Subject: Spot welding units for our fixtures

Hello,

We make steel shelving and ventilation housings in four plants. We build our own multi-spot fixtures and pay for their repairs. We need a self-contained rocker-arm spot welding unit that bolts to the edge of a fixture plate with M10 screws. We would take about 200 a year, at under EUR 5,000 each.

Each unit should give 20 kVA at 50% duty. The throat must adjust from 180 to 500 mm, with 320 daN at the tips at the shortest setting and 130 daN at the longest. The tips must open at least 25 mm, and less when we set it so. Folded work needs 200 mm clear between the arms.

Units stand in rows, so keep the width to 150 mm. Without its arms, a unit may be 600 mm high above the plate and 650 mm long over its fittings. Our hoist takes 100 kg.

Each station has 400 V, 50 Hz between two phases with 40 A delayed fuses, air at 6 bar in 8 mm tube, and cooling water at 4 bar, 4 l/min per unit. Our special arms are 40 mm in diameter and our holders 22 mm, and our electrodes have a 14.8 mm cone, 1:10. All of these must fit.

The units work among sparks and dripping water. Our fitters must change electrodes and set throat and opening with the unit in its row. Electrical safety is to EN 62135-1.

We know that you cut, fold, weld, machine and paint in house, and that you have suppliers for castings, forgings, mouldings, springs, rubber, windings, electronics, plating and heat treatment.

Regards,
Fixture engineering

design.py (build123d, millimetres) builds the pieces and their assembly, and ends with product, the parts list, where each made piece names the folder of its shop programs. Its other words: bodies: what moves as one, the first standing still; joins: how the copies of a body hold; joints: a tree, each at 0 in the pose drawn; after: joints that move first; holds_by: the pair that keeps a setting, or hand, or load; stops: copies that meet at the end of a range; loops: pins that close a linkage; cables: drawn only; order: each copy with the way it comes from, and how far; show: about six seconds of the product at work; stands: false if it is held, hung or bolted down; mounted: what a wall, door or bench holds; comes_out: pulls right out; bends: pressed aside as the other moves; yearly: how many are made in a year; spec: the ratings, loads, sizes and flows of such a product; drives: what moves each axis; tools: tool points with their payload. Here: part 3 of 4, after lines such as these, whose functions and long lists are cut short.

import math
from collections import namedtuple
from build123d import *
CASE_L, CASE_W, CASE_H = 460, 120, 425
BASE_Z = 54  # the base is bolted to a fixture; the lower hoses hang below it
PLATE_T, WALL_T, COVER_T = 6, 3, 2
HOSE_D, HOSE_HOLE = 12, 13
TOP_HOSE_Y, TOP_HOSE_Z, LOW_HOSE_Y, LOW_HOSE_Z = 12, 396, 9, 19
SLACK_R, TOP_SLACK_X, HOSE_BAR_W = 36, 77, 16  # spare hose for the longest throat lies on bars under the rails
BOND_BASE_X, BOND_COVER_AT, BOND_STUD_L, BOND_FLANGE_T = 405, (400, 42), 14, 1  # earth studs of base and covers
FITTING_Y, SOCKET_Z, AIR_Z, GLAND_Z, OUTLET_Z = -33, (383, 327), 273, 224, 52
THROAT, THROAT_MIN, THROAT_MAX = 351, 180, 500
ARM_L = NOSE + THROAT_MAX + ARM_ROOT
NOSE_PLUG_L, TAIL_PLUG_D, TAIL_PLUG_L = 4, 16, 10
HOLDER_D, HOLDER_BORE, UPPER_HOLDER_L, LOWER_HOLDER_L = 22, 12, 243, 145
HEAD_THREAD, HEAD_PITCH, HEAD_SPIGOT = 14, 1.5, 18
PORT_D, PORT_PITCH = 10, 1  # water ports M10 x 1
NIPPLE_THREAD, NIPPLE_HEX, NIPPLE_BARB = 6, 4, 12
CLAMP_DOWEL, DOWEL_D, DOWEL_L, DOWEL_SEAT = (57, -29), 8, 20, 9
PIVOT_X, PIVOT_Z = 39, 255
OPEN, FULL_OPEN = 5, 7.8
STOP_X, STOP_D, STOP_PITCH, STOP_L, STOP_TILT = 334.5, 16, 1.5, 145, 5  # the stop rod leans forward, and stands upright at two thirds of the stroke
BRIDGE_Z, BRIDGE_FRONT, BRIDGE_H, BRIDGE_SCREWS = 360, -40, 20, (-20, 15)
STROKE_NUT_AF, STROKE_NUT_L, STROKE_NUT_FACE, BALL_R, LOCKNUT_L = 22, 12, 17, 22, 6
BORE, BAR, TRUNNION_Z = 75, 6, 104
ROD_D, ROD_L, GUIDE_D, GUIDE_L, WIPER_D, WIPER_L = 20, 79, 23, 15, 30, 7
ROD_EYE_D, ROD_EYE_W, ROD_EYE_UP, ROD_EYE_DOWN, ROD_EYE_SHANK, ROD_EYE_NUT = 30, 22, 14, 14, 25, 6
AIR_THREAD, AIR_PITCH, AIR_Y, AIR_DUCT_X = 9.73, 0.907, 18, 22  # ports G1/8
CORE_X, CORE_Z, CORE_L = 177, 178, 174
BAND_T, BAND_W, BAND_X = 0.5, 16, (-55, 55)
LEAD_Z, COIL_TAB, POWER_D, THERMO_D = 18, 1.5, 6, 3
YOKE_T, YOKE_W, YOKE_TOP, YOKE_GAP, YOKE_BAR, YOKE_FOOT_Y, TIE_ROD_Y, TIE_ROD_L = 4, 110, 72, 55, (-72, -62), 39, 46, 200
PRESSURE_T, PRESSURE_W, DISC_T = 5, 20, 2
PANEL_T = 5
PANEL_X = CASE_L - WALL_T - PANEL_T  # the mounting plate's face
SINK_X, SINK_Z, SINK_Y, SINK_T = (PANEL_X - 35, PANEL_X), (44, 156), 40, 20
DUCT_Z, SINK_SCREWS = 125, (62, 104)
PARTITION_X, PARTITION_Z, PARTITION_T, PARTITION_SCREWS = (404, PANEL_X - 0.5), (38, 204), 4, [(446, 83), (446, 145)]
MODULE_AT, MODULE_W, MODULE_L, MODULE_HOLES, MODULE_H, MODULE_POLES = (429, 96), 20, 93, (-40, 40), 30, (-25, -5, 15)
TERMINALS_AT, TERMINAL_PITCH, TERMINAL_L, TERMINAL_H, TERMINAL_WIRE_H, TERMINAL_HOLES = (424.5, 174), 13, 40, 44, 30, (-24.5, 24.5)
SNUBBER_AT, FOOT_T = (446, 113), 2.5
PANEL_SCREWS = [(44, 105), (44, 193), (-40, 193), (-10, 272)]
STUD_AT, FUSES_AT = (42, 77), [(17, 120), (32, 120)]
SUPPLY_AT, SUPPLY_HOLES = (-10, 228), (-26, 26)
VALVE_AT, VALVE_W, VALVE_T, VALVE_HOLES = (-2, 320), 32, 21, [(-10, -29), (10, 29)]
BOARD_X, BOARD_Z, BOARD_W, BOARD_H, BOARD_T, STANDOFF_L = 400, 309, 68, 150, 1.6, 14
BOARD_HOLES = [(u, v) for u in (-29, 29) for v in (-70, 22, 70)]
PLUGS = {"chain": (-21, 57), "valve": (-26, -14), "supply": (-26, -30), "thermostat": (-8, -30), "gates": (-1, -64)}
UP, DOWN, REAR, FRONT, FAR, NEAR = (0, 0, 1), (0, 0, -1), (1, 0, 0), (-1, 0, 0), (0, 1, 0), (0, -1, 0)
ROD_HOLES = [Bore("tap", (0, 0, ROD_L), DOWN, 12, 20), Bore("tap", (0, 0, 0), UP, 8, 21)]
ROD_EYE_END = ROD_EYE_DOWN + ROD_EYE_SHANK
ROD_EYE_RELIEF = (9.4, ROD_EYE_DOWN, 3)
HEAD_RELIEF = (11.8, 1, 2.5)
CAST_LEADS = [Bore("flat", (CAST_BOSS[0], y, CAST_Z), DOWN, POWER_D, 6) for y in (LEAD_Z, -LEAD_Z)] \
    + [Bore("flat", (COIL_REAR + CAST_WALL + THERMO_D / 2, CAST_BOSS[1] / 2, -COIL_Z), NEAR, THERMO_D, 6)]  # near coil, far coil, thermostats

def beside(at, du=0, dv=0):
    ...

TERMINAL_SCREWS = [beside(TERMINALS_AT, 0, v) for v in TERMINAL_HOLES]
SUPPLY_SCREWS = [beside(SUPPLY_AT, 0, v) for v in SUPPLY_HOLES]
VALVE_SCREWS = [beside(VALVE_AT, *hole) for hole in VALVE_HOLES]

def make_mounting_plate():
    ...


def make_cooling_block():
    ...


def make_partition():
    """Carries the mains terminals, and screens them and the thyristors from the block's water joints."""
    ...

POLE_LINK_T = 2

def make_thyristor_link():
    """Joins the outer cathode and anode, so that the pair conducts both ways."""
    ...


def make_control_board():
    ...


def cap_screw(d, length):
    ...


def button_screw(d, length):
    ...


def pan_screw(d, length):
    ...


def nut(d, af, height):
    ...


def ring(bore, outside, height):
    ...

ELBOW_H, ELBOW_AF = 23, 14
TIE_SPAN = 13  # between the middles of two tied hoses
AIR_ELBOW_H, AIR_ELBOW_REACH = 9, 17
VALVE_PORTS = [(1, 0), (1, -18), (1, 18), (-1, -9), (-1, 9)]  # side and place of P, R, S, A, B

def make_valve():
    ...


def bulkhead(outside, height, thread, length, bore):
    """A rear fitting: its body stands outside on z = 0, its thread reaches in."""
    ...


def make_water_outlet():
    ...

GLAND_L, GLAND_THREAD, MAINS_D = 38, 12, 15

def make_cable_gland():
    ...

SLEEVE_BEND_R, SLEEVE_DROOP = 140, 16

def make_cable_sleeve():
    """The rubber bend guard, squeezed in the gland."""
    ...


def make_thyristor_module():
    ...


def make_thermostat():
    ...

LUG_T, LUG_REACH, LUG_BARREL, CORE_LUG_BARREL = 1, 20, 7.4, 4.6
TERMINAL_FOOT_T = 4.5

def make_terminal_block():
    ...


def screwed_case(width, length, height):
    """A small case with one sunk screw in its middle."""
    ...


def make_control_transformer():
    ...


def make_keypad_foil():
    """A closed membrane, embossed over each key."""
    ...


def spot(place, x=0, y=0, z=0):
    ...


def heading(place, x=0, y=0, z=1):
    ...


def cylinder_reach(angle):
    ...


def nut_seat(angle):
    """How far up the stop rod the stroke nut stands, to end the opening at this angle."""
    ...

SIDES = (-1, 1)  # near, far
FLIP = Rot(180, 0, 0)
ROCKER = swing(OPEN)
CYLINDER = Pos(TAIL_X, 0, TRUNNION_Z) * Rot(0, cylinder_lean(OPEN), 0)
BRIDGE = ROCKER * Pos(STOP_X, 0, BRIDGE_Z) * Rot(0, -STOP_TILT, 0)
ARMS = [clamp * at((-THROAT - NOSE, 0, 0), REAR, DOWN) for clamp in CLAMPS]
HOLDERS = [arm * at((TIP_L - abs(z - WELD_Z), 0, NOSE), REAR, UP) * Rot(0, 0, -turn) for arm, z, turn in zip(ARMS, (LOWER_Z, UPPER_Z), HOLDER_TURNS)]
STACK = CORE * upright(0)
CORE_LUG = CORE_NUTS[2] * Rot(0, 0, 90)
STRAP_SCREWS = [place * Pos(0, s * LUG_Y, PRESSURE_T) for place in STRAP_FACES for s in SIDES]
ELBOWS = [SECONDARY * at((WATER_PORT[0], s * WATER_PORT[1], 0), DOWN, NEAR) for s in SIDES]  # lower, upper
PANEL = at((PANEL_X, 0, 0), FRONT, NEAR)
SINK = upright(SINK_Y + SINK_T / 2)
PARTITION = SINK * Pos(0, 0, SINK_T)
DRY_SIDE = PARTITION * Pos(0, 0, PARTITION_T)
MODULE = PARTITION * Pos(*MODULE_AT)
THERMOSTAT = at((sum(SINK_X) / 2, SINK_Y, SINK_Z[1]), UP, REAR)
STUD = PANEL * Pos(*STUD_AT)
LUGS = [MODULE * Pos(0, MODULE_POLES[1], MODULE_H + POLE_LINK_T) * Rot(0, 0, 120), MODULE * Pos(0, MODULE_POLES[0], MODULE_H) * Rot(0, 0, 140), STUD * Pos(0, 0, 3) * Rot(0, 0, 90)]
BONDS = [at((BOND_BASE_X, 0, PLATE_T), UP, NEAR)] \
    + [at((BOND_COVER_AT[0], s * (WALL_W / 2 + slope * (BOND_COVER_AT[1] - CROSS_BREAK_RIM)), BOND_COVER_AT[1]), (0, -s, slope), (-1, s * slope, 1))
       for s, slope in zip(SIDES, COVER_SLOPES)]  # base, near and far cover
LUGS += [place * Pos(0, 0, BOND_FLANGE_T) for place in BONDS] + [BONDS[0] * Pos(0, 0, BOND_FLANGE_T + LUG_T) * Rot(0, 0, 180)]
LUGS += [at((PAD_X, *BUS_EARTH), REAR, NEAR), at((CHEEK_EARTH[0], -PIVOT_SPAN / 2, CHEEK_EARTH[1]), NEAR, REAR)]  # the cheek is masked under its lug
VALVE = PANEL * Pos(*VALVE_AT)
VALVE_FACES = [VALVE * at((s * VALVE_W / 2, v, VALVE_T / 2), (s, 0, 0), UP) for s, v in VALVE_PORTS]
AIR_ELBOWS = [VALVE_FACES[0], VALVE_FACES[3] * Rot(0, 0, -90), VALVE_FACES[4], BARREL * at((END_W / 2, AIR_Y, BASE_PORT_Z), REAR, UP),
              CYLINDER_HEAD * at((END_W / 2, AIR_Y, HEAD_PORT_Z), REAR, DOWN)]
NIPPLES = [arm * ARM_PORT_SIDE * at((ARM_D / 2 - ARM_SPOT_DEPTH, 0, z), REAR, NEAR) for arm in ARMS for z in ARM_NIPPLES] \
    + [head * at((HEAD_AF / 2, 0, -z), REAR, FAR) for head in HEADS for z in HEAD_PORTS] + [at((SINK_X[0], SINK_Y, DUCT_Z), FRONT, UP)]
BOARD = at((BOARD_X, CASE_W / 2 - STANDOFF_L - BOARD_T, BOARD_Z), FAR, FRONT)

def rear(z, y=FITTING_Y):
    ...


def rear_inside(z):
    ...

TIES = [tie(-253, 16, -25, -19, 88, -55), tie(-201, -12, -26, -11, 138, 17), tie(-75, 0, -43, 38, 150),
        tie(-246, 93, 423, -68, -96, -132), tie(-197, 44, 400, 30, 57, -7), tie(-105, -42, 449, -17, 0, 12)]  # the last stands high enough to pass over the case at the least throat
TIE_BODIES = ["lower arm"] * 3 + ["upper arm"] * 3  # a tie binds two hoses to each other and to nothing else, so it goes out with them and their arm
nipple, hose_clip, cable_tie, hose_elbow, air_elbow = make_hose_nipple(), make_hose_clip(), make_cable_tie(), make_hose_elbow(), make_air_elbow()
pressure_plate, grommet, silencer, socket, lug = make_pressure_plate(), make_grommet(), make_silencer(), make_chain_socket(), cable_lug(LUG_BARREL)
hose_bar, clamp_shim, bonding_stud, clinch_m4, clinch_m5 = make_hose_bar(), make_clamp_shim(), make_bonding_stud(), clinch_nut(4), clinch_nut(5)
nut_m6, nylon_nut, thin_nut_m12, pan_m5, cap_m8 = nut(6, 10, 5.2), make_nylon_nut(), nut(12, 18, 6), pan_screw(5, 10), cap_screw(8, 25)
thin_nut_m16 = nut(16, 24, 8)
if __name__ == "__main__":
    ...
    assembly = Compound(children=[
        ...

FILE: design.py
        *[place * Pos(0, 0, DISC_T) * cap_screw(8, 40) for place in STRAP_SCREWS[:2] + STRAP_SCREWS[4:6]],  # Pad screw
        *[place * Pos(0, 0, DISC_T) * cap_screw(8, 30) for place in STRAP_SCREWS[2:4]],  # Bus screw
        *[place * Pos(0, 0, DISC_T) * cap_screw(8, 35) for place in STRAP_SCREWS[6:]],  # Shunt screw
        *[place * Pos(0, 0, LUG_T) * button_screw(6, 10) for place in LUGS[7:]],  # Earth screw

        PANEL * Pos(0, 0, -PANEL_T) * make_mounting_plate(),  # Mounting plate-1
        *[rear(v, -u) * pan_screw(5, 8) for u, v in PANEL_SCREWS],  # Plate screw
        SINK * make_cooling_block(),  # Cooling block-1
        *[rear(z, SINK_Y) * pan_screw(5, 20) for z in SINK_SCREWS],  # Block screw
        PARTITION * make_partition(),  # Partition-1
        *[DRY_SIDE * Pos(x, z) * pan_screw(4, 10) for x, z in PARTITION_SCREWS],  # Partition screw
        MODULE * make_thyristor_module(),  # Thyristor module-1
        *[MODULE * Pos(0, v, 6) * cap_screw(5, 16) for v in MODULE_HOLES],  # Module screw
        MODULE * Pos(0, 0, MODULE_H) * make_thyristor_link(),  # Thyristor link-1
        *[place * lug for place in LUGS],  # Cable lug
        *[MODULE * Pos(0, v, MODULE_H + z) * pan_m5 for v, z in zip(MODULE_POLES, (LUG_T, POLE_LINK_T + LUG_T, POLE_LINK_T))],  # Pole screw
        THERMOSTAT * make_thermostat(),  # Thermostat-1
        DRY_SIDE * Pos(*TERMINALS_AT) * make_terminal_block(),  # Terminal block-1
        *[DRY_SIDE * Pos(x, z, TERMINAL_FOOT_T) * pan_screw(4, 8) for x, z in TERMINAL_SCREWS],  # Terminal block screw
        *[PANEL * Pos(u, v) * screwed_case(14, 36, 18) for u, v in FUSES_AT],  # Fuse holder
        DRY_SIDE * Pos(*SNUBBER_AT) * screwed_case(11, 36, 24),  # Snubber-1
        PANEL * Pos(*SUPPLY_AT) * make_control_transformer(),  # Control transformer-1
        *[place * Pos(0, 0, FOOT_T) * pan_screw(4, 6) for place in [PANEL * Pos(u, v) for u, v in FUSES_AT + SUPPLY_SCREWS] + [DRY_SIDE * Pos(*SNUBBER_AT)]],  # Foot screw
        STUD * Pos(0, 0, -PANEL_T - WALL_T) * ring(0, 6, 20),  # Earth stud-1
        STUD * nut(6, 10, 3),  # Plate nut-1
        STUD * Pos(0, 0, 3 + LUG_T) * nylon_nut,  # Earth nut-1
        *[place * bonding_stud for place in BONDS],  # Bonding stud
        *[place * Pos(0, 0, BOND_FLANGE_T + lugs * LUG_T) * nylon_nut for place, lugs in zip(BONDS, (2, 1, 1))],  # Bonding nut
        VALVE * make_valve(),  # Solenoid valve-1
        *[PANEL * Pos(u, v, VALVE_T) * cap_screw(4, 25) for u, v in VALVE_SCREWS],  # Valve screw
        *[place * Rot(0, 0, 30) * silencer for place in VALVE_FACES[1:3]],  # Exhaust throttle
        *[place * air_elbow for place in AIR_ELBOWS],  # Air elbow
        *[rear(z) * socket for z in SOCKET_Z],  # Chain socket
        rear(AIR_Z) * bulkhead(22, 22, 16, 15, 8),  # Air inlet-1
        *[rear_inside(z) * Rot(0, 0, 30) * thin_nut_m16 for z in (*SOCKET_Z, AIR_Z)],  # Fitting nut
        rear(GLAND_Z) * make_cable_gland(),  # Cable gland-1
        rear(GLAND_Z) * make_cable_sleeve(),  # Cable sleeve-1
        rear_inside(GLAND_Z) * Rot(0, 0, 30) * nut(25, 32, 5),  # Gland nut-1
        rear(OUTLET_Z) * make_water_outlet(),  # Water outlet-1
        rear_inside(OUTLET_Z) * thin_nut_m12,  # Outlet nut-1
        rear(DUCT_Z, SINK_Y) * bulkhead(17, 17, 12, 14, 8),  # Water inlet-1
        BOARD * make_control_board(),  # Control board-1
        *[BOARD * Pos(u, v, BOARD_T + STANDOFF_L) * FLIP * ring(3, 4.2, STANDOFF_L) for u, v in BOARD_HOLES],  # Standoff
        *[BOARD * Pos(u, v) * FLIP * pan_screw(3, 6) for u, v in BOARD_HOLES],  # Board screw
        BOARD * Pos(0, 0, BOARD_T + STANDOFF_L) * make_keypad_foil(),  # Keypad foil-1
    ]).move(Pos(0, 0, BASE_Z))


# ======== Hoses and wires


def raised(point):
    return [point[0], point[1], point[2] + BASE_Z]


def run(d, finish, *parts):
    return {"d": d, "finish": finish, "through": [[body, raised(point), *way] for part in parts for body, point, *way in part]}


def bent(body, radius, *corners):
    """Points along straight runs that are joined by bends of one radius."""
    corners = [Vector(c) for c in corners]
    points = [(corners[0], (corners[1] - corners[0]).normalized())]
    for a, b, c in zip(corners, corners[1:], corners[2:]):
        before, after = (b - a).normalized(), (c - b).normalized()
        half = math.radians(before.get_angle(after)) / 2
        reach = radius * math.tan(half)
        middle = b + (after - before).normalized() * radius * (1 / math.cos(half) - 1)
        points += [(b - before * reach, before), *[(middle, (before + after).normalized())] * (half > 0.4), (b + after * reach, after)]
    points.append((corners[-1], (corners[-1] - corners[-2]).normalized()))
    return [[body, tuple(p), tuple(way)] for p, way in points]


def wave(x, y, z, swings):
    """Spare hose that straightens as an arm is drawn out: from a crest at x, y it swings from side to side, toward the rear."""
    turn = math.acos(1 - abs(y) / SLACK_R)
    points = []
    for k in range(1, 4 * swings + 1):
        crest = (k + 1) // 4
        angle, side = (k - 4 * crest) * turn / 2, math.copysign(1, y) * (-1) ** crest
        place = (x + SLACK_R * (2 * crest * math.sin(turn) + math.sin(angle)), side * (abs(y) - SLACK_R * (1 - math.cos(angle))), z)
        points.append(["frame", place, (math.cos(angle), -side * math.sin(angle), 0)])
    return points


def backward(*parts):
    return [[body, point, tuple(-Vector(way))] for part in reversed(parts) for body, point, way in reversed(part)]


def free(body, *points):
    return [[body, point] for point in points]


def on_nipple(body, k, way):
    return [[body, spot(NIPPLES[k], z=NIPPLE_HEX + z), heading(NIPPLES[k], z=way)] for z in (0, NIPPLE_BARB)[::way]]


def in_tie(k, side, way=1):
    return [[TIE_BODIES[k], spot(TIES[k], side * TIE_SPAN / 2), heading(TIES[k], z=way)]]


def plug(name, back=0, up=0):
    return spot(BOARD, *beside(PLUGS[name], 0, up), -back)


def terminal(pole, end, out=0):
    """Poles L1 and L2 are -1 and 1; end 1 is the upper one."""
    return spot(DRY_SIDE, *beside(TERMINALS_AT, pole * TERMINAL_PITCH / 2, end * (TERMINAL_L / 2 - 4 + out)), TERMINAL_WIRE_H)


def from_lug(k, out=0):
    return spot(LUGS[k], LUG_REACH + out, 0, LUG_BARREL / 2 + 0.1)


def air_mouth(k, out=0):
    return spot(AIR_ELBOWS[k], AIR_ELBOW_REACH + out, 0, AIR_ELBOW_H)


def water_elbow(k, out=0):
    return spot(ELBOWS[k], ELBOW_AF / 2 + out, 0, ELBOW_H)


def cast_lead(k, out=0):
    """Where a lead is cast into the winding: near coil, far coil, thermostats."""
    hole = CAST_LEADS[k]
    return spot(STACK, *(Vector(hole.at) + Vector(hole.way) * (hole.depth - 1 - out)))


def wire(d, colour, *corners):
    return run(d, f"{colour} plastic", bent("frame", WIRE_BEND * d, *corners))


def stub(point, way, length):
    """A terminal, and the first corner of the wire that leaves it."""
    return point, tuple(Vector(point) + Vector(way) * length)


def air_to_cylinder(*corners):
    points = bent("frame", AIR_R, *corners)
    return run(8, AIR, points[:-3], [["cylinder", *point[1:]] for point in points[-3:]])


HOSE, AIR, AIR_R, WIRE_BEND = "black rubber", "blue plastic", 25, 3.1
RISER_X, RISER_Y, RISER_FOOT_Y = (387.5, 400), -39.5, -30  # the front riser starts clear of the near cheek
LOW_SLACK_X, LOW_SLACK_Y, FLOOR_Z, SECOND_Z, ROOF_Z = 59, 33.5, 12.3, 25.5, 409  # two layers of hose lie on the base, two under the top

# Water, 4 l/min in series: inlet, contactor block, secondary, lower arm, lower electrode, upper arm, upper electrode, outlet.
# The slack inside lets both arms out to the longest throat: the hoses slide through grommets and shield.
# The outer loops bow sideways, so that each holder can be set from end to end without a kink
HOSES = [
    run(HOSE_D, HOSE, bent("frame", SLACK_R, *stub(spot(NIPPLES[8], z=NIPPLE_HEX), FRONT, 17), (331, 51, 138), water_elbow(1, 23), water_elbow(1))),
    run(HOSE_D, HOSE, bent("frame", SLACK_R, water_elbow(0), water_elbow(0, 56), (330, 32.5, 44))[:-1], [["frame", (352.5, -0.5, 35), (0, -1, -0.27)]],
        backward(bent("frame", SLACK_R, (-4, LOW_HOSE_Y, LOW_HOSE_Z), (19, LOW_HOSE_Y, LOW_HOSE_Z), (43, LOW_SLACK_Y, 15), (94, LOW_SLACK_Y, 15), (115, LOW_SLACK_Y, SECOND_Z), (130, LOW_SLACK_Y, SECOND_Z)),
                 wave(130, LOW_SLACK_Y, SECOND_Z, 1), [["frame", (317, -LOW_SLACK_Y, SECOND_Z), REAR]]),
        free("frame", (-26, 10, 13), (-45, 11, -7)), in_tie(2, -1, -1), free("lower arm", (-103, 5, -47), (-130, 5, -40), (-154, 2, -34), (-176, -7, -27)), in_tie(1, 1, -1),
        free("lower arm", (-218, -27, -16), (-233, -37, -1), (-242, -36, 20)), on_nipple("lower arm", 1, -1)),
    run(HOSE_D, HOSE, on_nipple("lower arm", 0, 1), free("lower arm", (-271, -39, 22), (-269, -46, 1), (-261, -41, -20), (-251, -25, -33), (-247, -3, -36)), in_tie(0, -1, -1),
        free("lower arm", (-271, 31, -23)), free("lower holder", (-292, 36, -13), (-313, 31, -4)), on_nipple("lower holder", 5, -1)),

    run(HOSE_D, HOSE, on_nipple("lower holder", 4, 1), free("lower holder", (-312, 31, 13), (-290, 34, 2)), free("lower arm", (-269, 29, -10)), in_tie(0, 1),
        free("lower arm", (-231, -5, -26)), in_tie(1, -1), free("lower arm", (-181, -3, -39), (-158, -5, -44), (-134, -8, -45), (-103, -8, -48)), in_tie(2, 1), free("frame", (-45, -7, -8), (-25, -8, 13)),
        bent("frame", SLACK_R, (-4, -LOW_HOSE_Y, LOW_HOSE_Z), (19, -LOW_HOSE_Y, LOW_HOSE_Z), (43, -LOW_SLACK_Y, FLOOR_Z), (LOW_SLACK_X, -LOW_SLACK_Y, FLOOR_Z))[:-1],
        wave(LOW_SLACK_X, -LOW_SLACK_Y, FLOOR_Z, 4),
        bent("frame", SLACK_R, (346, -LOW_SLACK_Y, FLOOR_Z), (RISER_X[0], RISER_FOOT_Y, FLOOR_Z), (RISER_X[0], RISER_FOOT_Y, 54), (RISER_X[0], RISER_Y, 90),
             (RISER_X[0], RISER_Y, TOP_HOSE_Z), (300, -SLACK_R, TOP_HOSE_Z))[1:-1],
        backward(bent("frame", SLACK_R, (-6, -TOP_HOSE_Y, TOP_HOSE_Z), (34, -TOP_HOSE_Y, TOP_HOSE_Z), (51, SLACK_R, TOP_HOSE_Z), (TOP_SLACK_X, SLACK_R, TOP_HOSE_Z))[:-1],
                 wave(TOP_SLACK_X, SLACK_R, TOP_HOSE_Z, 3)),
        free("frame", (-35, -15, 404), (-59, -25, 418)), free("upper arm", (-80, -39, 434)), in_tie(5, -1, -1),
        free("upper arm", (-130, -46, 458), (-153, -29, 460), (-161, -4, 452), (-165, 22, 439), (-179, 40, 423)), in_tie(4, 1, -1), free("upper arm", (-224, 43, 391)), on_nipple("upper arm", 3, -1)),
    run(HOSE_D, HOSE, on_nipple("upper arm", 2, 1), free("upper arm", (-257, 48, 389), (-254, 73, 403)), in_tie(3, -1, -1), free("upper arm", (-248, 90, 452)),
        free("upper holder", (-248, 79, 477), (-245, 64, 499), (-246, 43, 516), (-256, 20, 524), (-277, 4, 523)), on_nipple("upper holder", 7, -1)),
    run(HOSE_D, HOSE, on_nipple("upper holder", 6, 1), free("upper holder", (-278, 3, 507), (-255, 18, 510), (-241, 40, 503), (-236, 62, 488), (-232, 83, 470)), free("upper arm", (-235, 97, 447)), in_tie(3, 1),
        free("upper arm", (-244, 88, 396), (-233, 69, 381), (-215, 50, 382)), in_tie(4, -1), free("upper arm", (-175, 32, 414), (-165, 9, 430), (-157, -18, 440), (-135, -34, 450)), in_tie(5, 1),
        free("upper arm", (-86, -28, 436)), free("frame", (-70, -16, 419), (-53, -4, 404), (-31, 7, 397)),
        bent("frame", SLACK_R, (-6, TOP_HOSE_Y, TOP_HOSE_Z), (21, TOP_HOSE_Y, TOP_HOSE_Z), (46, SLACK_R, ROOF_Z), (TOP_SLACK_X, SLACK_R, ROOF_Z)), wave(TOP_SLACK_X, SLACK_R, ROOF_Z, 3),
        bent("frame", SLACK_R, (300, -SLACK_R, ROOF_Z), (RISER_X[1], RISER_Y, ROOF_Z), (RISER_X[1], RISER_Y, 110), (RISER_X[1], FITTING_Y, OUTLET_Z), (CASE_L - 12, FITTING_Y, OUTLET_Z))[1:]),
]

# Air, 1 to 6 bar from the host's filter-regulator: inlet to P, A under the piston (closes), B over it (opens).
AIR_TUBES = [
    run(8, AIR, bent("frame", 23.9, (CASE_L - 15, FITTING_Y, AIR_Z), (400, FITTING_Y + 2, AIR_Z), air_mouth(0, 25), air_mouth(0))),
    air_to_cylinder(air_mouth(1), air_mouth(1, 11), (426, 35, 241), (399, 39, 189), air_mouth(3, 5), air_mouth(3)),
    air_to_cylinder(air_mouth(2), air_mouth(2, 23), (396, 5, 283), air_mouth(4, 6), air_mouth(4)),
]

# Rails
#   400 V, 50 Hz, 50 A at 50% duty (128 A while welding): mains cable, 3 x 10 mm2, to the terminal block; the host fuses (40 A, delayed) and isolates it.
#   4 V, 3,500 A continuous, 15.5 kA short circuit: secondary, shunt, upper arm, work, lower arm, bus bar.
#   19 V AC, 0.5 A: control transformer, behind a 63 mA fuse in each phase, to the board's supply plug and its 630 mA fuse. The board makes 24 V DC (0.4 A) and 5 V (0.1 A) of it.
#   Earth, 10 mm2: the mains cable to the stud in the rear wall, whose first nut earths the mounting plate; bus bar to the near cheek; base to each cover.
#   The core is earthed at one point, from a tie rod's nut to a strip under a band. All leads to a cover have slack to stand it aside.
# Loads and inputs
#   Primary: L1, thyristor pair, far coil, link, near coil, L2. The board's optocouplers fire the pair through the gate cable; the snubber lies across it.
#   Valve, 24 V, 3 W: the board's MOSFET, by the valve cable.
#   Thermostats of cooling block, secondary and primary, in series: the board's input, by their cable; any one open blocks welding.
#   Start, and the host's stop loop with its water flow switch: chain socket. The loop feeds the valve and the optocouplers, so that it cuts both. The second socket passes both on.
SLEEVE_MOUTH = rear(GLAND_Z) * Pos(0, -SLEEVE_BEND_R, GLAND_L) * Rot(SLEEVE_DROOP, 0, 0) * Pos(0, SLEEVE_BEND_R, 0)
GATE_TABS, SUPPLY_TABS, VALVE_COIL = spot(MODULE, 0, 30, MODULE_H + 5), (PANEL_X - 27, 23, 242), spot(VALVE, 0, 52, VALVE_T)
THERMOSTAT_TABS = [spot(THERMOSTAT, 4 * s, 0, 16) for s in SIDES]
CORE_LUG_MOUTH, CORE_STRIP_Z = spot(CORE_LUG, LUG_REACH, 0, CORE_LUG_BARREL / 2 + 0.1), 263.5
FUSE_TOPS, FUSE_FEET = ([spot(PANEL, u, v + 18 * s, h) for u, v in FUSES_AT] for s, h in ((1, 12), (-1, 6)))
WIRES = [
    run(MAINS_D, "light grey rubber", [["frame", spot(rear(GLAND_Z), z=z), REAR] for z in (-6, GLAND_L)],
        [["frame", spot(SLEEVE_MOUTH), heading(SLEEVE_MOUTH)], ["frame", spot(SLEEVE_MOUTH, 0, -11, 38), heading(SLEEVE_MOUTH, 0, -0.6, 1)]]),
    wire(POWER_D, "brown", *stub(spot(rear(GLAND_Z), 0, 4, -6), FRONT, 25), terminal(-1, 1, 13), terminal(-1, 1)),
    wire(POWER_D, "black", *stub(spot(rear(GLAND_Z), 4, -2, -6), FRONT, 23), terminal(1, 1, 14), terminal(1, 1)),
    wire(POWER_D, "yellow", *stub(spot(rear(GLAND_Z), -4, -2, -6), FRONT, 34), (444, -50, 174), from_lug(2, 2), from_lug(2)),
    *[wire(POWER_D, "yellow", from_lug(base), from_lug(base, 34.2), (290, s * 54.2, 11), (290, s * 54.2, 52), (364, s * 54.2, 78), from_lug(cover))
      for s, base, cover in ((-1, 3, 4), (1, 6, 5))],
    wire(POWER_D, "yellow", from_lug(7), from_lug(7, 14), (71, -38, 133), from_lug(8, 20), from_lug(8)),
    wire(3.5, "yellow", CORE_LUG_MOUTH, (*CORE_LUG_MOUTH[:2], CORE_STRIP_Z), (CORE_X + BAND_X[1], CORE_LUG_MOUTH[1], CORE_STRIP_Z)),
    wire(POWER_D, "brown", terminal(-1, -1), terminal(-1, -1, 6), from_lug(0, 10), from_lug(0)),
    wire(POWER_D, "brown", from_lug(1), from_lug(1, 16), (413, -52, 128), (337, -48, 152), cast_lead(1, 21), cast_lead(1)),
    wire(POWER_D, "black", terminal(1, -1), terminal(1, -1, 26), (407, -50, 141), (339, -48, 176), cast_lead(0, 24), cast_lead(0)),
    *[wire(2, colour, *stub(tuple(Vector(terminal(pole, -1, 4)) + Vector(NEAR) * 3.5), DOWN, reach), *stub(top, UP, reach)[::-1])
      for pole, top, reach, colour in zip((1, -1), FUSE_TOPS, (4, 6), ("black", "brown"))],
    wire(2, "black", *stub(FUSE_FEET[0], DOWN, 26), (444, -3, 103), (444, 0, 177), spot(PANEL, 3, 214, 11)),
    wire(2, "brown", *stub(FUSE_FEET[1], DOWN, 7), (435, -6, 94), (447, -6, 188), spot(PANEL, 3, 214, 20)),
    wire(2, "red", *stub(spot(DRY_SIDE, *beside(SNUBBER_AT, -3, -18), 14), DOWN, 5), *stub(spot(MODULE, 4, MODULE_POLES[0], MODULE_H + 1.5), REAR, 14)[::-1]),
    wire(2, "red", *stub(spot(DRY_SIDE, *beside(SNUBBER_AT, 3, 12), 24), NEAR, 8), spot(MODULE, 4, MODULE_POLES[2], MODULE_H + 2.5)),
    wire(5, "white", *stub(GATE_TABS, NEAR, 11), (397, -31, 137), (400, -29, 243), plug("gates", 25), plug("gates")),
    wire(THERMO_D, "grey", cast_lead(2), cast_lead(2, 8), (303, 36, 237), (362, 52, 216), *stub(THERMOSTAT_TABS[0], UP, 8)[::-1]),
    wire(4, "grey", *stub(THERMOSTAT_TABS[1], UP, 5), (444, 33, 244), (417, -19, 282), plug("thermostat", 27), plug("thermostat")),
    wire(4, "grey", *stub(SUPPLY_TABS, UP, 16), (407, -7, 264), (418, -17, 292), plug("supply", 20), plug("supply")),
    wire(4, "grey", *stub(VALVE_COIL, FRONT, 23), (406, -4, 355), (406, -23, 294), plug("valve", 14), plug("valve")),
    wire(5, "grey", *stub(spot(rear(SOCKET_Z[0]), z=-11), FRONT, 36), (413, -28, 413), (421, 6, 413), plug("chain", 38, 4), plug("chain", 0, 4)),
    wire(5, "grey", *stub(spot(rear(SOCKET_Z[1]), z=-11), FRONT, 38), (406, -55, 380), (414, -28, 380), plug("chain", 40, -4), plug("chain", 0, -4)),
]

# ======== Product


def copies(name, first, last=None):
    return [f"{name}-{k}" for k in range(first, (last or first) + 1)]


def made(name, material, finish, **more):
    return {name: {"folder": name.lower().replace(" ", "_"), "material": material, "finish": finish, **more}}


def unit(name, bought, finish, material, grams, *threads, **more):
    return {name: {"bought": bought, "finish": finish, "material": material, "grams": grams, **({"threads": list(threads)} if threads else {}), **more}}


def thread(male, d, pitch, start, end, x=0, y=0):
    return {"male": male, "d": d, "pitch": pitch, "from": [x, y, start], "to": [x, y, end]}


def side_thread(side, v):
    return {"male": False, "d": AIR_THREAD, "pitch": AIR_PITCH, "from": [side * VALVE_W / 2, v, VALVE_T / 2], "to": [side * (VALVE_W / 2 - 8), v, VALVE_T / 2]}


def put(names, way=None, travel=40, **more):
    return {"put": [names] if isinstance(names, str) else names, **({"from": list(way), "travel": travel} if way else {}), **more}


def group(name, *steps):
    return {"group": name, "steps": list(steps)}


def pairs(name, per_side, travel=50, first=1):
    """Copies that go in from the near side, then those from the far side."""
    return [put(copies(name, first + k * per_side, first + (k + 1) * per_side - 1), way, travel) for k, way in enumerate((NEAR, FAR))]


STEEL, BRASS, COPPER, ALUMINIUM, LAMINATE = "mild steel S235", "brass C360", "copper", "aluminium 6061-T6", "phenolic laminate"
PAINT, ZINC, BLACK = "#b3b29c paint", "zinc steel", "black plastic"
PIECES = {}
for name in ("Base plate", "Cheek", "Clamp spacer", "Front wall", "Rear wall", "Top plate", "Top rail", "Hose bar", "Lifting eye", "Lower arm stop", "Side cover", "Control cover"):
    PIECES |= made(name, STEEL, PAINT)
for name in ("Rocker plate", "Pin keeper", "Front core clamp", "Rear core clamp", "Pressure plate", "Mounting plate", "Partition", "Seal retainer"):
    PIECES |= made(name, STEEL, ZINC)
for name in ("Lower clamp", "Upper clamp", "Arm", "Nose plug", "Water divider", "Lock sleeve", "Lock nut", "Cooling block"):
    PIECES |= made(name, BRASS, "brass")
for name in ("Arm tube", "Lower water tube", "Upper water tube", "Clamp shim"):
    PIECES |= made(name, "brass C260", "brass")
for name in ("Secondary", "Secondary lid", "Terminal pad", "Coil link", "Bus bar", "Thyristor link"):
    PIECES |= made(name, COPPER, "copper")
for name in ("Cylinder base", "Cylinder tube", "Cylinder head", "Piston"):
    PIECES |= made(name, ALUMINIUM, "aluminium")
for name in ("Pin sleeve", "Core pad", "Upper arm stop"):
    PIECES |= made(name, LAMINATE, "#8a5a2b plastic")
CHROMIUM_COPPER = "copper CuCr1Zr"  # electrode copper, class 2
PIECES |= made("Electrode", CHROMIUM_COPPER, "copper")
for name, length in (("Lower holder", LOWER_HOLDER_L), ("Upper holder", UPPER_HOLDER_L)):
    PIECES |= made(name, CHROMIUM_COPPER, "copper", threads=[thread(False, HEAD_THREAD, HEAD_PITCH, length, length - HEAD_SPIGOT - 3)])
for piece in (
    made("Front shield", "rubber EPDM", "#4a4d4c rubber"), made("Buffer", "rubber NR", "black rubber"), made("Top cap", "ABS V0", "#14181c plastic"),
    made("Striker plate", "wear steel 450 HB", ZINC),
    made("Pivot pin", "case-hardening steel 16MnCr5", "steel"), made("Tail pin", "case-hardening steel 16MnCr5", "steel"),
    made("Coil barrier", "PET", "#e6e2d2 plastic"), made("Core packing", "felt", "#b08a4a felt"),
    made("Piston rod", "steel C45", "chrome", threads=[thread(False, 12, 1.75, ROD_L, ROD_L - ROD_HOLES[0].depth)]),
    made("Rod eye", "steel C45", ZINC, threads=[thread(True, 12, 1.75, ROD_EYE_DOWN + ROD_EYE_RELIEF[2], ROD_EYE_END)]),
    made("Water head", BRASS, "brass", threads=[thread(True, HEAD_THREAD, HEAD_PITCH, HEAD_RELIEF[1] + HEAD_RELIEF[2], HEAD_SPIGOT)]),
    made("Rocker bridge", STEEL, ZINC, threads=[thread(False, STOP_D, STOP_PITCH, BRIDGE_H / 2, -BRIDGE_H / 2)]),
    made("Stroke nut", "steel C45", ZINC, threads=[thread(False, STOP_D, STOP_PITCH, 0, STROKE_NUT_L)]),
    made("Control board", "FR4", "green"),
    *[unit(name, "laminated copper shunt 640 mm2, 70 loose foils 46 x 0.2 of graded length, press-welded ends", "copper", COPPER, grams) for name, grams in (("Shunt foot", 210), ("Shunt bow", 650))],
    unit("Primary coil", "primary coil, 50 turns of enamelled copper strip 3 x 1.7, class F, 200 V 50 A", "#7a3418 plastic", COPPER, 1350),
    unit("Winding resin", "filled epoxy casting resin, class F, poured under vacuum", "#8c3b22 plastic", "epoxy resin", 255),
    *[unit(f"{name} thermostat", f"winding thermostat {degrees} C, normally closed, in an insulating cap, with leads", "#d8d8d0 plastic", "PPS-GF40", 2) for name, degrees in (("Secondary", 90), ("Primary", 140))],
    unit("C-core", "tape-wound C-core, grain-oriented 0.3 mm M150-30S, leg 30 x 174", "dark grey steel", "grain-oriented electrical steel 0.3", 4880),
    unit("Core band", "core band 16 x 0.5 with seal", ZINC, "steel DC01", 22, flexible=True),
    unit("Pivot bush", "self-lubricating polymer flanged bush 20 x 23 x 16.5, electrically insulating", "dark grey plastic", "PA6-GF30", 3),
    unit("Eye bush", "self-lubricating polymer bush 16 x 18 x 20, electrically insulating", "dark grey plastic", "PA6-GF30", 1.5),
    unit("Pivot shim", "DIN 988 shim ring 20 x 28 x 1.4", "steel", "spring steel", 3.3),
    unit("Stop rod", f"threaded stud M16 x 1.5 x {STOP_L}, grade 8.8, rolled thread", ZINC, "bolt steel 23MnB4", 205, thread(True, STOP_D, STOP_PITCH, 0, -STOP_L)),
    unit("Stroke locknut", "DIN 80705 thin nut M16 x 1.5, 22 across flats", ZINC, "steel C45", 10, thread(False, STOP_D, STOP_PITCH, 0, LOCKNUT_L)),
    unit("Spring washer", "DIN 6796 conical spring washer M8, pressed flat", "steel", "spring steel", 3.1),
    unit("Bonding stud", "weld-on earthing stud M6 x 14 with contact flange", "copper", "steel DC01", 3.5, thread(True, 6, 1, BOND_FLANGE_T, BOND_STUD_L)),
    unit("Rod guide bush", "wrapped plain bush 20 x 23 x 15, PTFE-lined", "bronze", "phosphor bronze", 12),
    unit("Rod seal", "pneumatic rod seal with wiper 20 x 30 x 7, NBR", "black rubber", "rubber NBR", 3),
    unit("Piston guide band", "PTFE guide band 5.4 x 1.5, slit, for bore 75", "brown plastic", "PTFE", 4, flexible=True),
    unit("Tail plug", "DIN 906 plug M16 x 1.5, brass, with thread seal", "brass", BRASS, 14, thread(True, TAIL_PLUG_D, 1.5, 0, -TAIL_PLUG_L)),
    unit("Hose nipple", "hose nipple M10 x 1 for 6 mm hose, brass, with thread seal", "#6b5a2a brass", BRASS, 9, thread(True, PORT_D, PORT_PITCH, 0, -NIPPLE_THREAD)),
    unit("Hose elbow", "swivel elbow hose nipple M10 x 1 for 6 mm hose, brass, with thread seal", "brass", BRASS, 42, thread(True, PORT_D, PORT_PITCH, 0, -NIPPLE_THREAD)),
    unit("Hose clip", "one-ear hose clip 12 mm", "stainless steel", "stainless steel 304", 1.3),
    unit("Cable tie", "cable tie 4 x 100", BLACK, "PA6", 1, flexible=True),
    unit("Grommet", "grommet 13 x 16 x 3", "black rubber", "rubber EPDM", 2),
    unit("Thyristor module", "thyristor pair module SKKT 106/16, 1600 V 106 A, insulated base", "#d8d8d0 plastic", "PBT-GF30", 95,
         *[thread(False, 5, 0.8, MODULE_H, MODULE_H - 11, y=v) for v in MODULE_POLES]),
    unit("Thermostat", "bimetal thermostat 60 C, normally closed, M4 stud", "aluminium", ALUMINIUM, 8, thread(True, 4, 0.7, 0, -6)),
    unit("Cable lug", "crimp ring terminal 10 mm2", "tin", COPPER, 4), unit("Core lug", "crimp ring terminal 2.5 mm2", "tin", COPPER, 1.5),
    unit("Terminal block", "terminal block, 2 poles, 16 mm2, 750 V 76 A", "grey plastic", "PA6 V0", 80),
    unit("Fuse holder", "fuse holder with fuse 6.3 x 32, 500 V 0.063 A delayed", BLACK, "PA6 V0", 15),
    unit("Snubber", "RC snubber 0.22 uF 47 ohm, 500 V AC, potted, with leads", BLACK, "PBT-GF30 V0", 25),
    unit("Control transformer", "control transformer 400 V to 19 V, 10 VA, with 130 C thermal fuse", "dark grey steel", "electrical steel M400-50A", 280),
    unit("Solenoid valve", "5/2 solenoid valve G1/8, spring return, 24 V DC 3 W", "aluminium", ALUMINIUM, 190, *[side_thread(*port) for port in VALVE_PORTS]),
    unit("Exhaust throttle", "exhaust throttle with silencer G1/8", "brass", BRASS, 12, thread(True, AIR_THREAD, AIR_PITCH, 0, -6)),
    unit("Air elbow", "swivel push-in elbow G1/8 for 8 mm tube", BLACK, "PBT-GF30", 12, thread(True, AIR_THREAD, AIR_PITCH, 0, -6)),
    unit("Chain socket", "keyed panel socket M16, 6 poles, 60 V 3 A", BLACK, "PA6 V0", 14, thread(True, 16, 1.5, 0, -11)),
    unit("Air inlet", "bulkhead push-in fitting M16 for 8 mm tube", BLACK, "PBT-GF30", 16, thread(True, 16, 1.5, 0, -15)),
    unit("Water inlet", "push-in water fitting M12 x 1, with thread seal", BLACK, "PPSU", 7, thread(True, 12, 1, 0, -14)),
    unit("Water outlet", "bulkhead push-in water fitting M12 x 1 with hose tail", BLACK, "PPSU", 8, thread(True, 12, 1, 0, -12)),
    unit("Cable gland", "cable gland M25 x 1.5 with clamp, nickel-plated brass", "nickel", BRASS, 110, thread(True, 25, 1.5, 0, -GLAND_THREAD)),
    unit("Cable sleeve", "rubber bend guard for 15 mm cable", "black rubber", "rubber CR", 8),
    unit("Gland nut", "gland locknut M25 x 1.5", "nickel", BRASS, 16, thread(False, 25, 1.5, 0, 5)),
    unit("Keypad foil", "self-adhesive keypad membrane 56 x 46, embossed, with clear window", "clear", "PC", 1),
):
    PIECES |= piece
for standard, names in {
    "ISO7045 M5x20": ("Block screw",), "ISO7045 M5x10": ("Cap screw", "Pole screw"), "ISO7045 M5x8": ("Cover screw", "Plate screw"), "ISO7045 M4x10": ("Partition screw",),
    "ISO7045 M4x8": ("Shield screw", "Terminal block screw"), "ISO7045 M4x6": ("Foot screw",), "ISO7045 M3x6": ("Board screw",),
    "ISO7380 M10x45": ("Lower clamp screw",), "ISO7380 M8x25": ("Bridge screw",), "ISO7380 M6x10": ("Earth screw",), "ISO7380 M5x12": ("Keeper screw", "Arm stop screw"),
    "ISO4762 M10x30": ("Upper clamp screw",), "ISO4762 M8x40": ("Pinch screw", "Pad screw"), "ISO4762 M8x35": ("Shunt screw",), "ISO4762 M8x30": ("Bus screw",), "ISO4762 M8x25": ("Piston screw, thread lock",),
    "ISO4762 M6x120": ("Tie screw",), "ISO4762 M6x30": ("Lock screw",), "ISO4762 M6x16": ("Transformer screw",), "ISO4762 M5x16": ("Module screw",), "ISO4762 M4x25": ("Valve screw",),
    "ISO4032 M6": ("Core nut",), "ISO4035 M6": ("Plate nut",), "ISO4035 M12": ("Rod eye nut",), "ISO4035 M12x1": ("Outlet nut",), "ISO4035 M16x1.5": ("Fitting nut", "Stop rod nut"),
    "ISO7040 M6": ("Earth nut", "Bonding nut"), "CLINCH M5": ("Cover nut",), "CLINCH M4": ("Shield nut",), "ORING 9x1.5": ("Rod O-ring",),
    "ISO7089 M6": ("Foot washer",), f"ISO2338 {DOWEL_D}x{DOWEL_L}": ("Dowel",), f"ROD M6x{TIE_ROD_L}": ("Core tie rod",),
    "ORING 72x2": ("Cylinder O-ring",), "ORING 69x3.5": ("Piston seal",), "ORING 14x1.5": ("Head O-ring",), "STUD M6x20": ("Earth stud",), f"STANDOFF M3x{STANDOFF_L}": ("Standoff",),
}.items():
    PIECES |= {name: {"bought": standard} for name in names}
for name, finish in (("Cap screw", "blackened steel"), ("Pinch screw", ZINC), ("Lock screw", ZINC)):
    PIECES[name]["finish"] = finish

LEVELS = ("lower", "upper")


def arm_copies(k):
    return [f"{name}-{k + 1}" for name in ("Arm", "Nose plug", "Water divider", "Arm tube", "Tail plug", "Lock sleeve", "Lock nut", "Lock screw")] \
        + copies("Hose nipple", 2 * k + 1, 2 * k + 2) + copies("Hose clip", 2 * k + 1, 2 * k + 2) + [f"Cable tie-{n}" for n, body in enumerate(TIE_BODIES, 1) if body == f"{LEVELS[k]} arm"]


def holder_copies(k):
    level = LEVELS[k].title()
    return [f"{level} holder-1", f"{level} water tube-1"] + [f"{name}-{k + 1}" for name in ("Electrode", "Water head", "Head O-ring")] \
        + copies("Hose nipple", 2 * k + 5, 2 * k + 6) + copies("Hose clip", 2 * k + 5, 2 * k + 6)


def arm_steps(k):
    n, level, nose, out = k + 1, LEVELS[k].title(), heading(ARMS[k], z=-1), heading(HOLDERS[k])
    back, arm_port, head_port = heading(ARMS[k]), heading(NIPPLES[2 * k]), heading(NIPPLES[2 * k + 4])
    return [
        group(f"divider {n}", put(f"Water divider-{n}"), put(f"Arm tube-{n}", back, 20)),
        group(f"arm {n}", put(f"Arm-{n}"), put(f"@divider {n}", nose, ARM_L), put(f"Nose plug-{n}", nose, 15), put(f"Tail plug-{n}", back, 20),
              put(copies("Hose nipple", 2 * k + 1, 2 * k + 2), arm_port, 20)),
        put(f"@arm {n}", nose, ARM_L - THROAT + 30), put(f"Pinch screw-{n}", FAR, 60),
        group(f"head {n}", put(f"Water head-{n}"), put(f"{level} water tube-1", heading(HOLDERS[k], z=-1), 45), put(f"Head O-ring-{n}", in_place="opened")),
        group(f"holder {n}", put(f"{level} holder-1"), put(f"@head {n}", out, 290), put(f"Electrode-{n}", heading(HOLDERS[k], z=-1), 25),
              put(copies("Hose nipple", 2 * k + 5, 2 * k + 6), head_port, 20)),
        put(f"@holder {n}", out, 170), put(f"Lock nut-{n}", FAR, 30), put(f"Lock sleeve-{n}", NEAR, 30), put(f"Lock screw-{n}", NEAR, 45),
        put(copies("Hose clip", 2 * k + 1, 2 * k + 2), arm_port, 20), put(copies("Hose clip", 2 * k + 5, 2 * k + 6), head_port, 20),
    ]


ROCKER_DOWN, BARREL_UP, BARREL_DOWN = heading(ROCKER, z=-1), heading(CYLINDER), heading(CYLINDER, z=-1)
STOP_UP, STOP_REAR, OUT_NEAR = heading(BRIDGE), heading(BRIDGE, 1, 0, 0), [0, -130, 0]
# Keeper, bridge, arm stop and shield screws are set with medium thread lock. The screws of bus bar and shunt take 15 N m, before the transformer's are tightened.
ORDER = [
    put("Base plate-1"), put(["Lower arm stop-1", "Bonding stud-1"], UP),
    group("near cheek", put("Cheek-1"), put("Clamp spacer-1", FAR, 20)), put("@near cheek", UP, 30),
    group("far cheek", put("Cheek-2"), put("Clamp spacer-2", NEAR, 20)), put("@far cheek", UP, 300),
    group("front wall", put("Front wall-1"), put(copies("Cover nut", 1, 3), FAR, 10), put(copies("Cover nut", 7, 9), NEAR, 10), put(copies("Shield nut", 1, 6), REAR, 30)),
    group("rear wall", put("Rear wall-1"), put(copies("Cover nut", 4, 6), FAR, 10), put(copies("Cover nut", 10, 12), NEAR, 10), put("Earth stud-1", REAR)),
    put("@front wall", FRONT, 60), put("@rear wall", REAR, 30),
    group("top", put("Top plate-1"), put(copies("Top rail", 1, 2), DOWN), put(copies("Hose bar", 1, 4), DOWN), put("Lifting eye-1", UP)), put("@top", UP, 50),
    put("Cable lug-4", UP), put("Cable lug-7", UP), put("Bonding nut-1", UP),

    group("lower clamp", put("Lower clamp-1"), put("Bus bar-1", UP), put("Cable lug-8", REAR, 20), put("Earth screw-1", REAR, 20),
          put("Pressure plate-2", UP, 70), put(copies("Spring washer", 3, 4), UP, 70), put(copies("Bus screw", 1, 2), UP, 100)),
    put("@lower clamp", FRONT, 130), put(copies("Clamp shim", 1, 2), FRONT, 130), *pairs("Lower clamp screw", 4, 60),
    *[group(f"rocker side {k}", put(f"Rocker plate-{k}"), put(f"Pivot bush-{k}", way, 20)) for k, way in ((1, NEAR), (2, FAR))],
    group("bridge", put("Rocker bridge-1"), *pairs("Dowel", 1, 20, 3), *pairs("Dowel", 1, 20, 5)),
    group("rocker", put("Upper clamp-1"), *pairs("Dowel", 1, 20), put(["Shunt bow-1", "Shunt foot-1"], ROCKER_DOWN), put("Pressure plate-4", ROCKER_DOWN, 90), put(copies("Spring washer", 7, 8), ROCKER_DOWN, 90),
          put(copies("Shunt screw", 1, 2), ROCKER_DOWN, 120), put("@rocker side 1", NEAR), put(["@bridge", "Pin sleeve-1"], FAR, 80), put("@rocker side 2", FAR),
          *pairs("Upper clamp screw", 4), *pairs("Bridge screw", 2), put("Upper arm stop-1", STOP_REAR), put(copies("Arm stop screw", 1, 2), STOP_REAR)),
    put("@rocker", path=[[52, 0, 0], OUT_NEAR]), put("Pivot shim-1", path=[[40, 0, 0], [0, -30, 0]]), put("Pivot shim-2", path=[[40, 0, 0], [0, 30, 0]]),
    put("Pivot pin-1", NEAR, 120), put("Pin keeper-1", path=[[0, 0, -6], [0, -20, 0]]), put(copies("Keeper screw", 1, 2), NEAR, 50),

    group("primary", put("Primary coil-2"), put(copies("Coil link", 1, 2), REAR), put("Primary coil-1", NEAR)),
    group("transformer", put("Secondary-1"), put("Secondary lid-1", NEAR), put(copies("Terminal pad", 1, 2), FRONT), *pairs("Coil barrier", 1, 40), put("@primary", REAR, 260),
          put(["Secondary thermostat-1", "Primary thermostat-1"], REAR), put("Winding resin-1", in_place="poured"),
          put(copies("Hose elbow", 1, 2), FAR, 60), put(copies("Hose clip", 10, 11), DOWN, 15), put(copies("Core packing", 1, 2), NEAR, 70),
          put(copies("C-core", 1, 2), NEAR, 70), put(copies("C-core", 3, 4), FAR, 70),
          put(copies("Core band", 1, 2), in_place="wound"), put(copies("Core band", 3, 4), in_place="wound"), put(copies("Core pad", 1, 2), DOWN, 180),
          put("Front core clamp-1", DOWN, 180), put("Rear core clamp-1", DOWN, 180), put(copies("Core tie rod", 1, 2), FRONT, 250), put("Core lug-1", REAR, 50),
          put(copies("Core nut", 1, 2), FRONT, 60), put(copies("Core nut", 3, 4), REAR, 50)),
    put("@transformer", path=[[19, 0, 0], OUT_NEAR]),
    put(["Pressure plate-1", "Pressure plate-3"], FRONT, 60), put(copies("Spring washer", 1, 2) + copies("Spring washer", 5, 6), FRONT, 60),
    put(copies("Pad screw", 1, 4), FRONT, 80), put("Cable lug-9", NEAR, 20), put("Earth screw-2", NEAR, 20),
    *[put([f"{name}-{k}", f"{name}-{k + 2}"], path=[[0, 0, lift], [0, 40 * s, 0]]) for name, lift in (("Foot washer", 2), ("Transformer screw", 18)) for k, s in enumerate(SIDES, 1)],

    group("piston", put("Piston-1"), put(["Piston seal-1", "Piston guide band-1"], in_place="opened"), put("Rod O-ring-1", BARREL_UP, 20),
          put("Piston rod-1", BARREL_UP, 20), put("Piston screw, thread lock-1", BARREL_DOWN)),
    group("cylinder head", put("Cylinder head-1"), put("Rod guide bush-1", BARREL_DOWN, 25), put("Rod seal-1", BARREL_UP, 20), put("Cylinder O-ring-2", in_place="opened")),
    group("rod eye", put("Rod eye-1"), put("Eye bush-1", NEAR, 30), put("Rod eye nut-1", BARREL_DOWN, 30)),
    group("cylinder", put("Cylinder base-1"), *pairs("Pivot bush", 1, 20, 3), put("Cylinder O-ring-1", in_place="opened"), put("Cylinder tube-1", BARREL_UP, 20),
          put("@piston", BARREL_UP, 70), put("@cylinder head", BARREL_UP, 60), put("Seal retainer-1", BARREL_UP), put(copies("Tie screw", 1, 4), BARREL_UP, 130), put("@rod eye", BARREL_UP, 30)),
    put("@cylinder", path=[[53.5, 0, 0], OUT_NEAR]), put("Pivot pin-2", NEAR, 120), put("Pin keeper-2", path=[[-6, 0, 0], [0, -20, 0]]),
    put("Tail pin-1", NEAR, 120), put("Pin keeper-3", path=[[0, 0, 6], [0, -40, 0]]), put(copies("Keeper screw", 3, 6), NEAR, 50),
    put("Buffer-1", UP), put("Striker plate-1", UP), put("Stop rod nut-1", path=[[0, 0, 6], [0, -80, 0]]),
    put("Stop rod-1", STOP_UP, 130), put("Stroke nut-1", STOP_UP), put("Stroke locknut-1", STOP_UP),

    put(copies("Chain socket", 1, 2) + ["Air inlet-1", "Cable gland-1"], REAR), put("Cable sleeve-1", REAR),
    put(copies("Fitting nut", 1, 3) + ["Gland nut-1"], path=[[-24, 0, 0], [0, 0, -12], [0, -50, 0]]),
    group("mounting plate", put("Mounting plate-1"), put(["Control transformer-1", "Solenoid valve-1"] + copies("Fuse holder", 1, 2), FRONT, 70),
          put(copies("Foot screw", 1, 4) + copies("Valve screw", 1, 2), FRONT, 70), put(["Air elbow-1"] + copies("Exhaust throttle", 1, 2), NEAR, 50), put(copies("Air elbow", 2, 3), FAR, 50)),
    put("@mounting plate", path=[[-21, 0, 0], OUT_NEAR]), put(copies("Plate screw", 1, 4), REAR), *[put(copy, FRONT) for copy in ("Plate nut-1", "Cable lug-3", "Earth nut-1")],
    group("contactor", put("Cooling block-1"), put("Thermostat-1", UP), put("Hose nipple-9", FRONT), put("Hose clip-9", FRONT), put(["Partition-1", "Thyristor module-1"], NEAR),
          put(copies("Partition screw", 1, 2) + copies("Module screw", 1, 2), NEAR, 60), put(["Thyristor link-1", "Cable lug-2"], NEAR, 60), put("Cable lug-1", NEAR, 60),
          put(copies("Pole screw", 1, 3), NEAR, 60), put(["Terminal block-1", "Snubber-1"], NEAR, 70), put(copies("Terminal block screw", 1, 2) + ["Foot screw-5"], NEAR, 70)),
    put("@contactor", path=[[-15, 0, 0], [0, 130, 0]]), put(copies("Block screw", 1, 2), REAR), put(["Water inlet-1", "Water outlet-1"], REAR),
    put("Outlet nut-1", path=[[-26, 0, 0], [0, -50, 0]]), put("Hose clip-12", FRONT, 20), put(copies("Air elbow", 4, 5), path=[[6.5, 0, 0], [0, -90, 0]]),

    put(copies("Grommet", 1, 2), FRONT), put("Front shield-1", FRONT, 50), put(copies("Shield screw", 1, 6), FRONT, 50), *arm_steps(0), *arm_steps(1),
    put(copies("Cable tie", 1, 6), in_place="tied"),
    group("control cover", put("Control cover-1"), put(copies("Standoff", 1, 6), FAR, 25), *[put(copy, NEAR) for copy in ("Bonding stud-3", "Cable lug-6", "Bonding nut-3", "Control board-1")],
          put(copies("Board screw", 1, 6), NEAR), put("Keypad foil-1", FAR)),
    group("side cover", put("Side cover-1"), *[put(copy, FAR) for copy in ("Bonding stud-2", "Cable lug-5", "Bonding nut-2")]),
    put("@control cover", FAR), put("@side cover", NEAR), *pairs("Cover screw", 6), put("Top cap-1", UP, 100), put(copies("Cap screw", 1, 2), UP, 100),
]

CLOSE, BACK = cylinder_reach(0) - cylinder_reach(OPEN), cylinder_reach(FULL_OPEN) - cylinder_reach(OPEN)
PISTON_FORCE = round(math.pi / 4 * BORE ** 2 * BAR / 10)
NUT_TURN = 360 * (nut_seat(FULL_OPEN) - nut_seat(0)) / STOP_PITCH  # down to the striker, with the electrodes closed
WELD_MOMENT = 3200 * (THROAT_MIN + PIVOT_X)  # 320 daN at the least throat
WELD_FORCE = round(WELD_MOMENT / (THROAT + PIVOT_X))
NIPPLE_MOUTHS = [spot(place, z=NIPPLE_HEX + NIPPLE_BARB - 2) for place in NIPPLES]
WATERWAYS = [(spot(rear(DUCT_Z, SINK_Y), z=14), NIPPLE_MOUTHS[8]), (water_elbow(1, 10), water_elbow(0, 10)), *zip(NIPPLE_MOUTHS[1:8:2], NIPPLE_MOUTHS[:8:2])]
ARM_RANGE = [THROAT - THROAT_MAX, THROAT - THROAT_MIN]

product = {
    "name": "Modular rocker-arm spot welding unit, 20 kVA",
    "yearly": 200,
    "pieces": PIECES,
    "bodies": {
        "frame": ["Base plate-1"],
        "rocker": ["Upper clamp-1", "Pinch screw-2", "Rocker bridge-1", "Tail pin-1", "Pin keeper-3", "Pin sleeve-1", "Stop rod-1", "Stop rod nut-1", "Shunt bow-1", "Pressure plate-4", "Upper arm stop-1"]
        + copies("Rocker plate", 1, 2) + copies("Upper clamp screw", 1, 8) + copies("Bridge screw", 1, 4) + copies("Dowel", 1, 6) + copies("Pivot bush", 1, 2)
        + copies("Keeper screw", 5, 6) + copies("Shunt screw", 1, 2) + copies("Spring washer", 7, 8) + copies("Arm stop screw", 1, 2),
        "stroke nuts": ["Stroke nut-1", "Stroke locknut-1"],
        "cylinder": ["Cylinder base-1", "Cylinder tube-1", "Cylinder head-1", "Rod guide bush-1", "Rod seal-1", "Seal retainer-1"] + copies("Cylinder O-ring", 1, 2) + copies("Tie screw", 1, 4)
        + copies("Pivot bush", 3, 4) + copies("Air elbow", 4, 5),
        "piston": ["Piston-1", "Piston seal-1", "Piston guide band-1", "Piston screw, thread lock-1", "Rod O-ring-1", "Piston rod-1", "Rod eye nut-1", "Rod eye-1", "Eye bush-1"],
        **{f"{level} arm": arm_copies(k) for k, level in enumerate(LEVELS)},
        **{f"{level} holder": holder_copies(k) for k, level in enumerate(LEVELS)},
    },
    "joins": [
        # MIG fillets, stitched along the long seams, and unbroken along the cheeks' tails
        *[[a, b, "weld"] for a, b in (("Front wall-1", "Base plate-1"), ("Rear wall-1", "Base plate-1"), ("Top plate-1", "Front wall-1"), ("Top plate-1", "Rear wall-1"),
                                        ("Lifting eye-1", "Top plate-1"), ("Lower arm stop-1", "Base plate-1"))],
        *[[f"{a}-{k}", b.format(k), "weld"] for k in (1, 2) for a, b in (("Cheek", "Base plate-1"), ("Cheek", "Front wall-1"), ("Cheek", "Rear wall-1"), ("Clamp spacer", "Cheek-{}"), ("Top rail", "Top plate-1"))],
        *[[bar, rail, "weld"] for bar in copies("Hose bar", 1, 4) for rail in copies("Top rail", 1, 2)],
        # Stud-welded before coating
        *[[f"Bonding stud-{k}", sheet, "weld"] for k, sheet in enumerate(("Base plate-1", "Side cover-1", "Control cover-1"), 1)],
        *[[f"Pivot bush-{k}", seat, "press"] for k, seat in enumerate(copies("Rocker plate", 1, 2) + ["Cylinder base-1"] * 2, 1)],
        *[[f"Dowel-{k}", seat, "press"] for k, seat in enumerate(["Upper clamp-1"] * 2 + ["Rocker bridge-1"] * 4, 1)], ["Eye bush-1", "Rod eye-1", "press"],
        ["Rod guide bush-1", "Cylinder head-1", "press"], ["Rod seal-1", "Cylinder head-1", "press"],
        # Before the glue sets, the stroke nut is run down on the striker at both ends of the swing, which lines the slot up with the rod
        ["Buffer-1", "Top plate-1", "glue"], ["Striker plate-1", "Buffer-1", "glue"],
        # Plug, divider and tube are tinned and sweated into an arm in one heat
        *[join for k, level in ((1, "Lower"), (2, "Upper")) for join in (
            [f"Nose plug-{k}", f"Arm-{k}", "solder"], [f"Water divider-{k}", f"Arm-{k}", "solder"], [f"Arm tube-{k}", f"Water divider-{k}", "solder"],
            [f"{level} water tube-1", f"Water head-{k}", "solder"])],
        # An electrode sits on a self-locking taper, is driven home by the weld force and twisted off to be changed
        ["Electrode-1", "Lower holder-1", "press"], ["Electrode-2", "Upper holder-1", "press"],
        # The secondary is silver-brazed in a furnace; the resin bonds all that is cast in it, and the soaked felt bonds the casting to the core
        *[[copy, "Secondary-1", "braze"] for copy in ["Secondary lid-1"] + copies("Terminal pad", 1, 2)],
        *[["Coil link-1", copy, "solder"] for copy in copies("Primary coil", 1, 2)], ["Coil link-2", "Primary coil-2", "solder"],
